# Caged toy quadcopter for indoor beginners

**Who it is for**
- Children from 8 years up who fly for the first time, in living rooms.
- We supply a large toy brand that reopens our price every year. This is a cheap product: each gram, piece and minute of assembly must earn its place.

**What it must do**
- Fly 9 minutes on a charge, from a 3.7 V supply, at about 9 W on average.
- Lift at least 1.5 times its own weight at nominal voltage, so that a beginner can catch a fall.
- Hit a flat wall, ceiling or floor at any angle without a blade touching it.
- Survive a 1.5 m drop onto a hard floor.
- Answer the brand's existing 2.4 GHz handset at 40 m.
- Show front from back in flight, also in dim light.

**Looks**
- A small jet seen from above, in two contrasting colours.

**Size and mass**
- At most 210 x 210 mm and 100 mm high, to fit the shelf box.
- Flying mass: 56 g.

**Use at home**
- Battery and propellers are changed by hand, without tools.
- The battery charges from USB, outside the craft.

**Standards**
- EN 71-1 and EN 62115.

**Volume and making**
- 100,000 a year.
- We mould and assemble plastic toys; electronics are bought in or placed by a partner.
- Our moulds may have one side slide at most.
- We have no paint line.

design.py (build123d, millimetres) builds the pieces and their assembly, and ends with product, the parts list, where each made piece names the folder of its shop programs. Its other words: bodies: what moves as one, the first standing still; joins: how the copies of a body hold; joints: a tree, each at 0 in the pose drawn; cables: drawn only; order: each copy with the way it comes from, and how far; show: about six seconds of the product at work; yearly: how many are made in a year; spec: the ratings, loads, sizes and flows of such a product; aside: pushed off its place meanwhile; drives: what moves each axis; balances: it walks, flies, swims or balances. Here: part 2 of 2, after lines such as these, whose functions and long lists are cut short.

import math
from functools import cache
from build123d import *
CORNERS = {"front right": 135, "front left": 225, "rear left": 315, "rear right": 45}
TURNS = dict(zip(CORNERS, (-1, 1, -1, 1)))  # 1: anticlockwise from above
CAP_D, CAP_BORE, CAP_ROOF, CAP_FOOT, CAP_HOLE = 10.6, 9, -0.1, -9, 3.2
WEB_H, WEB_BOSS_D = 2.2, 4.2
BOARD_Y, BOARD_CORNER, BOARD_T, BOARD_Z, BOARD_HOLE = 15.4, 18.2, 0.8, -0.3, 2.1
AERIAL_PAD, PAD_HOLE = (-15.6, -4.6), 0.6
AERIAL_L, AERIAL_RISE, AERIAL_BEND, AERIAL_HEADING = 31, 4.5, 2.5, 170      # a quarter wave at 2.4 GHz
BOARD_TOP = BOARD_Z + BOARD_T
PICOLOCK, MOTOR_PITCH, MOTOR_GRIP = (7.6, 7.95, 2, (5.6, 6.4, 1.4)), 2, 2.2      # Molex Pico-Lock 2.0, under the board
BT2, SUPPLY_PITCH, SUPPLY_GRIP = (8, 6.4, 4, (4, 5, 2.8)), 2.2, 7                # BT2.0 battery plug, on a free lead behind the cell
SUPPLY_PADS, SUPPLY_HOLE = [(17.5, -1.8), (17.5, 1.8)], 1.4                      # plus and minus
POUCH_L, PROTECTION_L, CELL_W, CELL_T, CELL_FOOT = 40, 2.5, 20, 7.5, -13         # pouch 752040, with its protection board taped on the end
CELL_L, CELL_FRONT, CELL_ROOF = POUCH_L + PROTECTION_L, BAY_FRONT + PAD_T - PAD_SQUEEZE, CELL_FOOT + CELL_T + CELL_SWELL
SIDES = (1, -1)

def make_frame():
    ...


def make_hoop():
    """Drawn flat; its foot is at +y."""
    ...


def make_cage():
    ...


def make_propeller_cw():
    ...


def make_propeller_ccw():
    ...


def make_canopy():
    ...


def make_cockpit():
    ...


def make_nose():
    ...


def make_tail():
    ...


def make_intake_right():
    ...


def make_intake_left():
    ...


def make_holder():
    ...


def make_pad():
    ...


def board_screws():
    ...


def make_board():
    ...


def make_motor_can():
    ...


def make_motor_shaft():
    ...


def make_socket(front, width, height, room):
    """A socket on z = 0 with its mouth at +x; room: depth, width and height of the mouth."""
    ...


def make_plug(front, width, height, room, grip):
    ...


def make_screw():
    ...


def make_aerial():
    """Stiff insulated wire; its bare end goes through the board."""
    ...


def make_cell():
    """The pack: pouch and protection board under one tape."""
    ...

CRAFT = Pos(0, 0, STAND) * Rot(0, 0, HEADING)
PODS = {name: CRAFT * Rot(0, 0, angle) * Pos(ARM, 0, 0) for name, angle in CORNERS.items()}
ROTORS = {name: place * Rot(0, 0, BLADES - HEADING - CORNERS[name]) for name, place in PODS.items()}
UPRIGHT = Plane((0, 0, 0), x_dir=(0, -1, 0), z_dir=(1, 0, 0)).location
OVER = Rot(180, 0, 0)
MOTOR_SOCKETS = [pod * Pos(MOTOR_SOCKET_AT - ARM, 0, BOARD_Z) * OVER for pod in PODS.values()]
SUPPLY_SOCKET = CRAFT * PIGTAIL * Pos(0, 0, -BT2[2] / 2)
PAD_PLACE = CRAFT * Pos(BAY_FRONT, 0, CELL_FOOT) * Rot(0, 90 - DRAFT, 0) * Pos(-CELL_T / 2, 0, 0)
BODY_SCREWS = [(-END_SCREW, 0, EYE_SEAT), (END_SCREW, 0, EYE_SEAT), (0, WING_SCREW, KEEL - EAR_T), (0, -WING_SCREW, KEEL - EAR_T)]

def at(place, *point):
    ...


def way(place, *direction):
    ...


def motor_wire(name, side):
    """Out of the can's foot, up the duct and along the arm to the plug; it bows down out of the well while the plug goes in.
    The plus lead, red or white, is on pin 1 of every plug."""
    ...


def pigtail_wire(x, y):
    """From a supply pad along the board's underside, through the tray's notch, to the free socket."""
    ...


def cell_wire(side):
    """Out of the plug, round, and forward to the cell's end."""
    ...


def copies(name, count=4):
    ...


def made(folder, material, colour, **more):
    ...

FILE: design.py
if __name__ == "__main__":
    can, shaft, screw = make_motor_can(), make_motor_shaft(), make_screw()
    motor_socket, motor_plug = make_socket(*PICOLOCK), make_plug(*PICOLOCK, MOTOR_GRIP)
    assembly = Compound(children=[
        CRAFT * make_frame(),  # Frame-1
        CRAFT * make_canopy(),  # Canopy-1
        CRAFT * make_cockpit(),  # Cockpit-1
        CRAFT * make_nose(),  # Nose-1
        CRAFT * make_tail(),  # Tail-1
        CRAFT * make_intake_left(),  # Left intake-1
        CRAFT * make_intake_right(),  # Right intake-1
        CRAFT * make_holder(),  # Cell holder-1
        PAD_PLACE * make_pad(),  # Cell pad-1
        *[pod * make_cage() for pod in PODS.values()],  # Motor cage
        *[pod * UPRIGHT * make_hoop() for pod in PODS.values()],  # Hoop
        *[pod * can for pod in PODS.values()],  # Motor
        *[rotor * shaft for rotor in ROTORS.values()],  # Motor shaft
        ROTORS["front right"] * make_propeller_cw(),  # Red propeller CW-1
        ROTORS["front left"] * make_propeller_ccw(),  # Red propeller CCW-1
        ROTORS["rear left"] * make_propeller_cw(),  # Blue propeller CW-1
        ROTORS["rear right"] * make_propeller_ccw(),  # Blue propeller CCW-1
        CRAFT * Pos(0, 0, BOARD_Z) * make_board(),  # Flight board-1
        *[CRAFT * Pos(x, y, BOARD_TOP) * screw for x, y in board_screws()],  # Board screw
        *[place * motor_socket for place in MOTOR_SOCKETS],  # Motor socket
        *[place * motor_plug for place in MOTOR_SOCKETS],  # Motor plug
        CRAFT * Pos(*AERIAL_PAD, BOARD_TOP) * Rot(0, 0, AERIAL_HEADING) * make_aerial(),  # Aerial-1
        SUPPLY_SOCKET * make_socket(*BT2),  # Supply socket-1
        SUPPLY_SOCKET * make_plug(*BT2, SUPPLY_GRIP),  # Cell plug-1
        CRAFT * Pos(CELL_FRONT, 0, CELL_FOOT) * make_cell(),  # Cell-1
        *[CRAFT * Pos(*place) * OVER * screw for place in BODY_SCREWS],  # Body screw
    ])

MOTOR = "coreless brushed DC motor 8.5 x 20, 3.7 V, 33000 rpm free, 0.7 ohm, 1.5 A at 1.5 mN m, 1 mm shaft in bronze sleeves"
PROPELLERS = dict(zip(CORNERS, ["Red propeller CW-1", "Red propeller CCW-1", "Blue propeller CW-1", "Blue propeller CCW-1"]))
FITTINGS = ["Cockpit-1", "Nose-1", "Tail-1", "Left intake-1", "Right intake-1"]
ABOVE, BELOW, AHEAD, BEHIND = [0, 0, 1], [0, 0, -1], way(CRAFT, -1, 0, 0), way(CRAFT, 1, 0, 0)
OUTWARD = [way(pod, 1, 0, 0) for pod in PODS.values()]


def spin(*turns):
    return {f"{name} rotor": 360 * n for name, n in zip(CORNERS, turns)}


product = {
    "name": "Caged toy quadcopter",
    "yearly": 100000,
    "pieces": {
        "Frame": made("frame", "PA6", "#262626"),
        "Motor cage": made("motor_cage", "PA6", "#262626"),
        "Hoop": made("hoop", "PA6", "#262626", flexible=True),
        "Canopy": made("canopy", "ABS", "#f4f4f4"),
        "Cockpit": made("cockpit", "ABS", "#303032"),
        "Nose": made("nose", "ABS", "#262626"),
        "Tail": made("tail", "ABS", "#262626"),
        "Left intake": made("left_intake", "ABS", "#262626"),
        "Right intake": made("right_intake", "ABS", "#262626"),
        "Cell holder": made("cell_holder", "PA6", "#d4d4d6"),
        "Cell pad": {"folder": "cell_pad", "material": "foam", "finish": "black rubber"},      # self-adhesive EVA
        "Red propeller CW": made("propeller_cw", "PP", "#f8404a"),
        "Red propeller CCW": made("propeller_ccw", "PP", "#f8404a"),
        "Blue propeller CW": made("propeller_cw", "PP", "#2492f8"),
        "Blue propeller CCW": made("propeller_ccw", "PP", "#2492f8"),
        "Flight board": {"folder": "flight_board", "material": "FR4", "finish": "red plastic"},
        "Motor": {"bought": MOTOR, "material": "steel", "finish": "nickel", "grams": 4.75},
        "Motor shaft": {"bought": MOTOR, "material": "steel", "finish": "stainless steel", "grams": 0.15},
        "Motor socket": {"bought": "Molex Pico-Lock 205338-0002 socket, 2 pins at 2.0, 6.5 A", "material": "PA6", "finish": "black plastic", "grams": 0.15},
        "Motor plug": {"bought": "Molex Pico-Lock 205341-0202 plug, 6.5 A, crimped on the motor's leads", "material": "PA6", "finish": "black plastic", "grams": 0.1},
        "Supply socket": {"bought": "BT2.0 battery socket on a pigtail, keyed, 1 mm banana contacts, 9 A, 15 A peak", "material": "PA6", "finish": "#ece6d2 plastic", "grams": 0.3},
        "Cell plug": {"bought": "BT2.0 battery plug on the cell's leads, keyed, friction fit, 9 A, 15 A peak", "material": "PA6", "finish": "#ece6d2 plastic", "grams": 0.3},
        "Cell": {"bought": "lithium-polymer pouch cell 752040, 3.7 V 380 mAh 25C, 50C peak, two leads, 42.5 long with a protection board that carries its thermistor",
                 "material": "aluminium laminate", "finish": "#c8c8cc plastic", "grams": 10.5},
        "Aerial": {"bought": "insulated solid copper wire 0.4, 31 long above the board", "material": "copper", "finish": "white plastic", "grams": 0.05},
        "Board screw": {"bought": "TAPPING 1.7x6"},
        "Body screw": {"bought": "TAPPING 1.7x6"},
    },
    "bodies": {"frame": ["Frame-1"], **{f"{name} propeller": [shaft, PROPELLERS[name]] for name, shaft in zip(CORNERS, copies("Motor shaft"))}},
    "joins": [
        *[[motor, "Frame-1", "press"] for motor in copies("Motor")],
        *[[cage, "Frame-1", "snap"] for cage in copies("Motor cage")],
        *[[hoop, "Frame-1", "snap"] for hoop in copies("Hoop")],
        *[[hoop, cage, "snap"] for hoop, cage in zip(copies("Hoop"), copies("Motor cage"))],
        *[[propeller, shaft, "press"] for propeller, shaft in zip(PROPELLERS.values(), copies("Motor shaft"))],
        *[[fitting, "Canopy-1", "glue"] for fitting in FITTINGS],
        ["Cell pad-1", "Cell holder-1", "glue"],
        *[[part, "Flight board-1", "solder"] for part in copies("Motor socket") + ["Aerial-1"]],
        *[[plug, socket, "press"] for plug, socket in zip(copies("Motor plug") + ["Cell plug-1"], copies("Motor socket") + ["Supply socket-1"])],
        ["Cell-1", "Cell holder-1", "snap"],
    ],
    "joints": [{"name": f"{name} rotor", "type": "hinge", "on": "frame", "moves": f"{name} propeller", "at": at(pod, 0, 0, CAP_ROOF), "axis": [0, 0, TURNS[name]]}
               for name, pod in PODS.items()],
    # Direct drive, with 0.1 ohm in the cell and its plug and 0.1 ohm in each motor's branch. Hover: 16 g a rotor at 12000 rpm, 0.9 A and 0.6 W of winding heat.
    # Full throttle on 3.7 V: 28 g at 15800 rpm, 1.6 A and 1.8 W; 1.7 times the weight in all. The controller holds a motor to 3 A, which is 3 mN m.
    "drives": [{"joint": f"{name} rotor", "by": [motor, shaft], "rated": 0.0015, "peak": 0.003, "speed": 15800 * 6, "brake": False}
               for name, motor, shaft in zip(CORNERS, copies("Motor"), copies("Motor shaft"))],
    "balances": True,
    # Rail VBAT: the cell, 3.7 V, by its plug and the pigtail to pads J1; 2.4 A in a hover, 6.4 A at full throttle, and 14 A for a moment if all four motors stall on a full cell.
    # Rail +3V0: regulator U4 behind the slide switch SW1, 3.0 V, 40 mA, for controller U1, gyroscope and accelerometer U2, radio U3 and current amplifier U5.
    # Motors, 1.6 A each and 4.7 A stalled on a full cell, by one pair of wires along each arm: front right on J2 and MOSFET Q1,
    # front left on J3 and Q2, rear left on J4 and Q3, rear right on J5 and Q4. All four sockets have VBAT on pin 1 and the MOSFET on pin 2.
    # Current: shunt R14, 1 milliohm, in the cell's return; U5 gives 0.1 V an ampere to U1. The four gates switch in turn, so each step in it is one motor's current.
    # Lamps D5 to D8, 5 mA each: on the board, on VBAT, switched by Q5. Aerial: 31 mm of wire on pad J10.
    # Stop: with SW1 off the gates' pull-downs cut all motors; a motor that draws 3 A for 0.3 s stops all four; the cell's protection cuts a short, and its plug cuts everything.
    # The controller's program, which steadies the craft, limits the current and stops it on a lost signal, a stall or a low cell,
    # the handset, and the USB lead that charges the cell by its plug are left out
    "cables": [
        *[motor_wire(name, side) for name in CORNERS for side in SIDES],
        *[pigtail_wire(*pad) for pad in SUPPLY_PADS],
        *[cell_wire(side) for side in SIDES],
    ],
    "order": [
        {"put": ["Frame-1"]},
        *[{"put": [motor, shaft], "from": BELOW, "travel": 25} for motor, shaft in zip(copies("Motor"), copies("Motor shaft"))],
        {"put": copies("Motor cage"), "from": BELOW, "travel": 25},
        # The board is screwed hard to its posts; the gyroscope's own 42 Hz filter keeps out the rotors' 200 to 260 Hz
        {"group": "board", "steps": [{"put": ["Flight board-1"]}, {"put": ["Aerial-1"], "from": ABOVE, "travel": 8},
                                     {"put": copies("Motor socket"), "from": BELOW, "travel": 8}, {"put": ["Supply socket-1"], "from": BELOW, "travel": 8}]},
        {"put": ["@board"], "from": ABOVE, "travel": 20},
        {"put": copies("Board screw", 2), "from": ABOVE, "travel": 12},
        # Each plug goes up into its well and slides home; its leads are then pressed up between the arm's tabs
        *[{"put": [plug], "path": [[(PICOLOCK[3][0] + 0.1) * v for v in out], [0, 0, -10]]} for plug, out in zip(copies("Motor plug"), OUTWARD)],
        # The cockpit is lowered a little ahead of its place until its lug's gate is under the canopy's wall, drawn back, and pressed onto the webs
        {"group": "shell", "steps": [{"put": ["Canopy-1"]}, {"put": ["Cockpit-1"], "path": [[0, 0, WEB_H + 0.1], [0.6 * v for v in AHEAD], [0, 0, 15]]},
                                     {"put": ["Nose-1", "Tail-1"], "from": BELOW, "travel": 15},
                                     {"put": ["Left intake-1", "Right intake-1"], "from": AHEAD, "travel": 5}]},
        {"put": ["@shell"], "from": ABOVE, "travel": 30},
        {"group": "holder", "steps": [{"put": ["Cell holder-1"]}, {"put": ["Cell pad-1"], "path": [[2 * v for v in BEHIND], [0, 0, 12]]}]},
        {"put": ["@holder"], "from": BELOW, "travel": 15},
        {"put": copies("Body screw"), "from": BELOW, "travel": 15},
        {"put": list(PROPELLERS.values()), "from": ABOVE, "travel": 12},
        *[{"put": [hoop], "from": out, "travel": 50} for hoop, out in zip(copies("Hoop"), OUTWARD)],
        {"put": ["Cell-1"], "from": BEHIND, "travel": 50, "aside": {"Supply socket-1": [3 * v for v in way(CRAFT, 0, -1, 2)]}},
        {"put": ["Cell plug-1"], "path": [[5 * v for v in BEHIND], [0, 0, -20]]},
    ],
    "show": [
        {"light": True, "seconds": 0.5},
        {"move": spin(1, 1, 1, 1), "seconds": 1},
        {"move": spin(6, 6, 6, 6), "seconds": 1.5, "steady": True},
        {"move": spin(12, 9, 12, 9), "seconds": 1.5, "steady": True},
        {"move": spin(15, 12, 18, 15), "seconds": 1.5, "steady": True},
    ],
    "spec": {"grams": 56, "volts": 3.7, "watts": 9, "run_hours": 0.15},
}
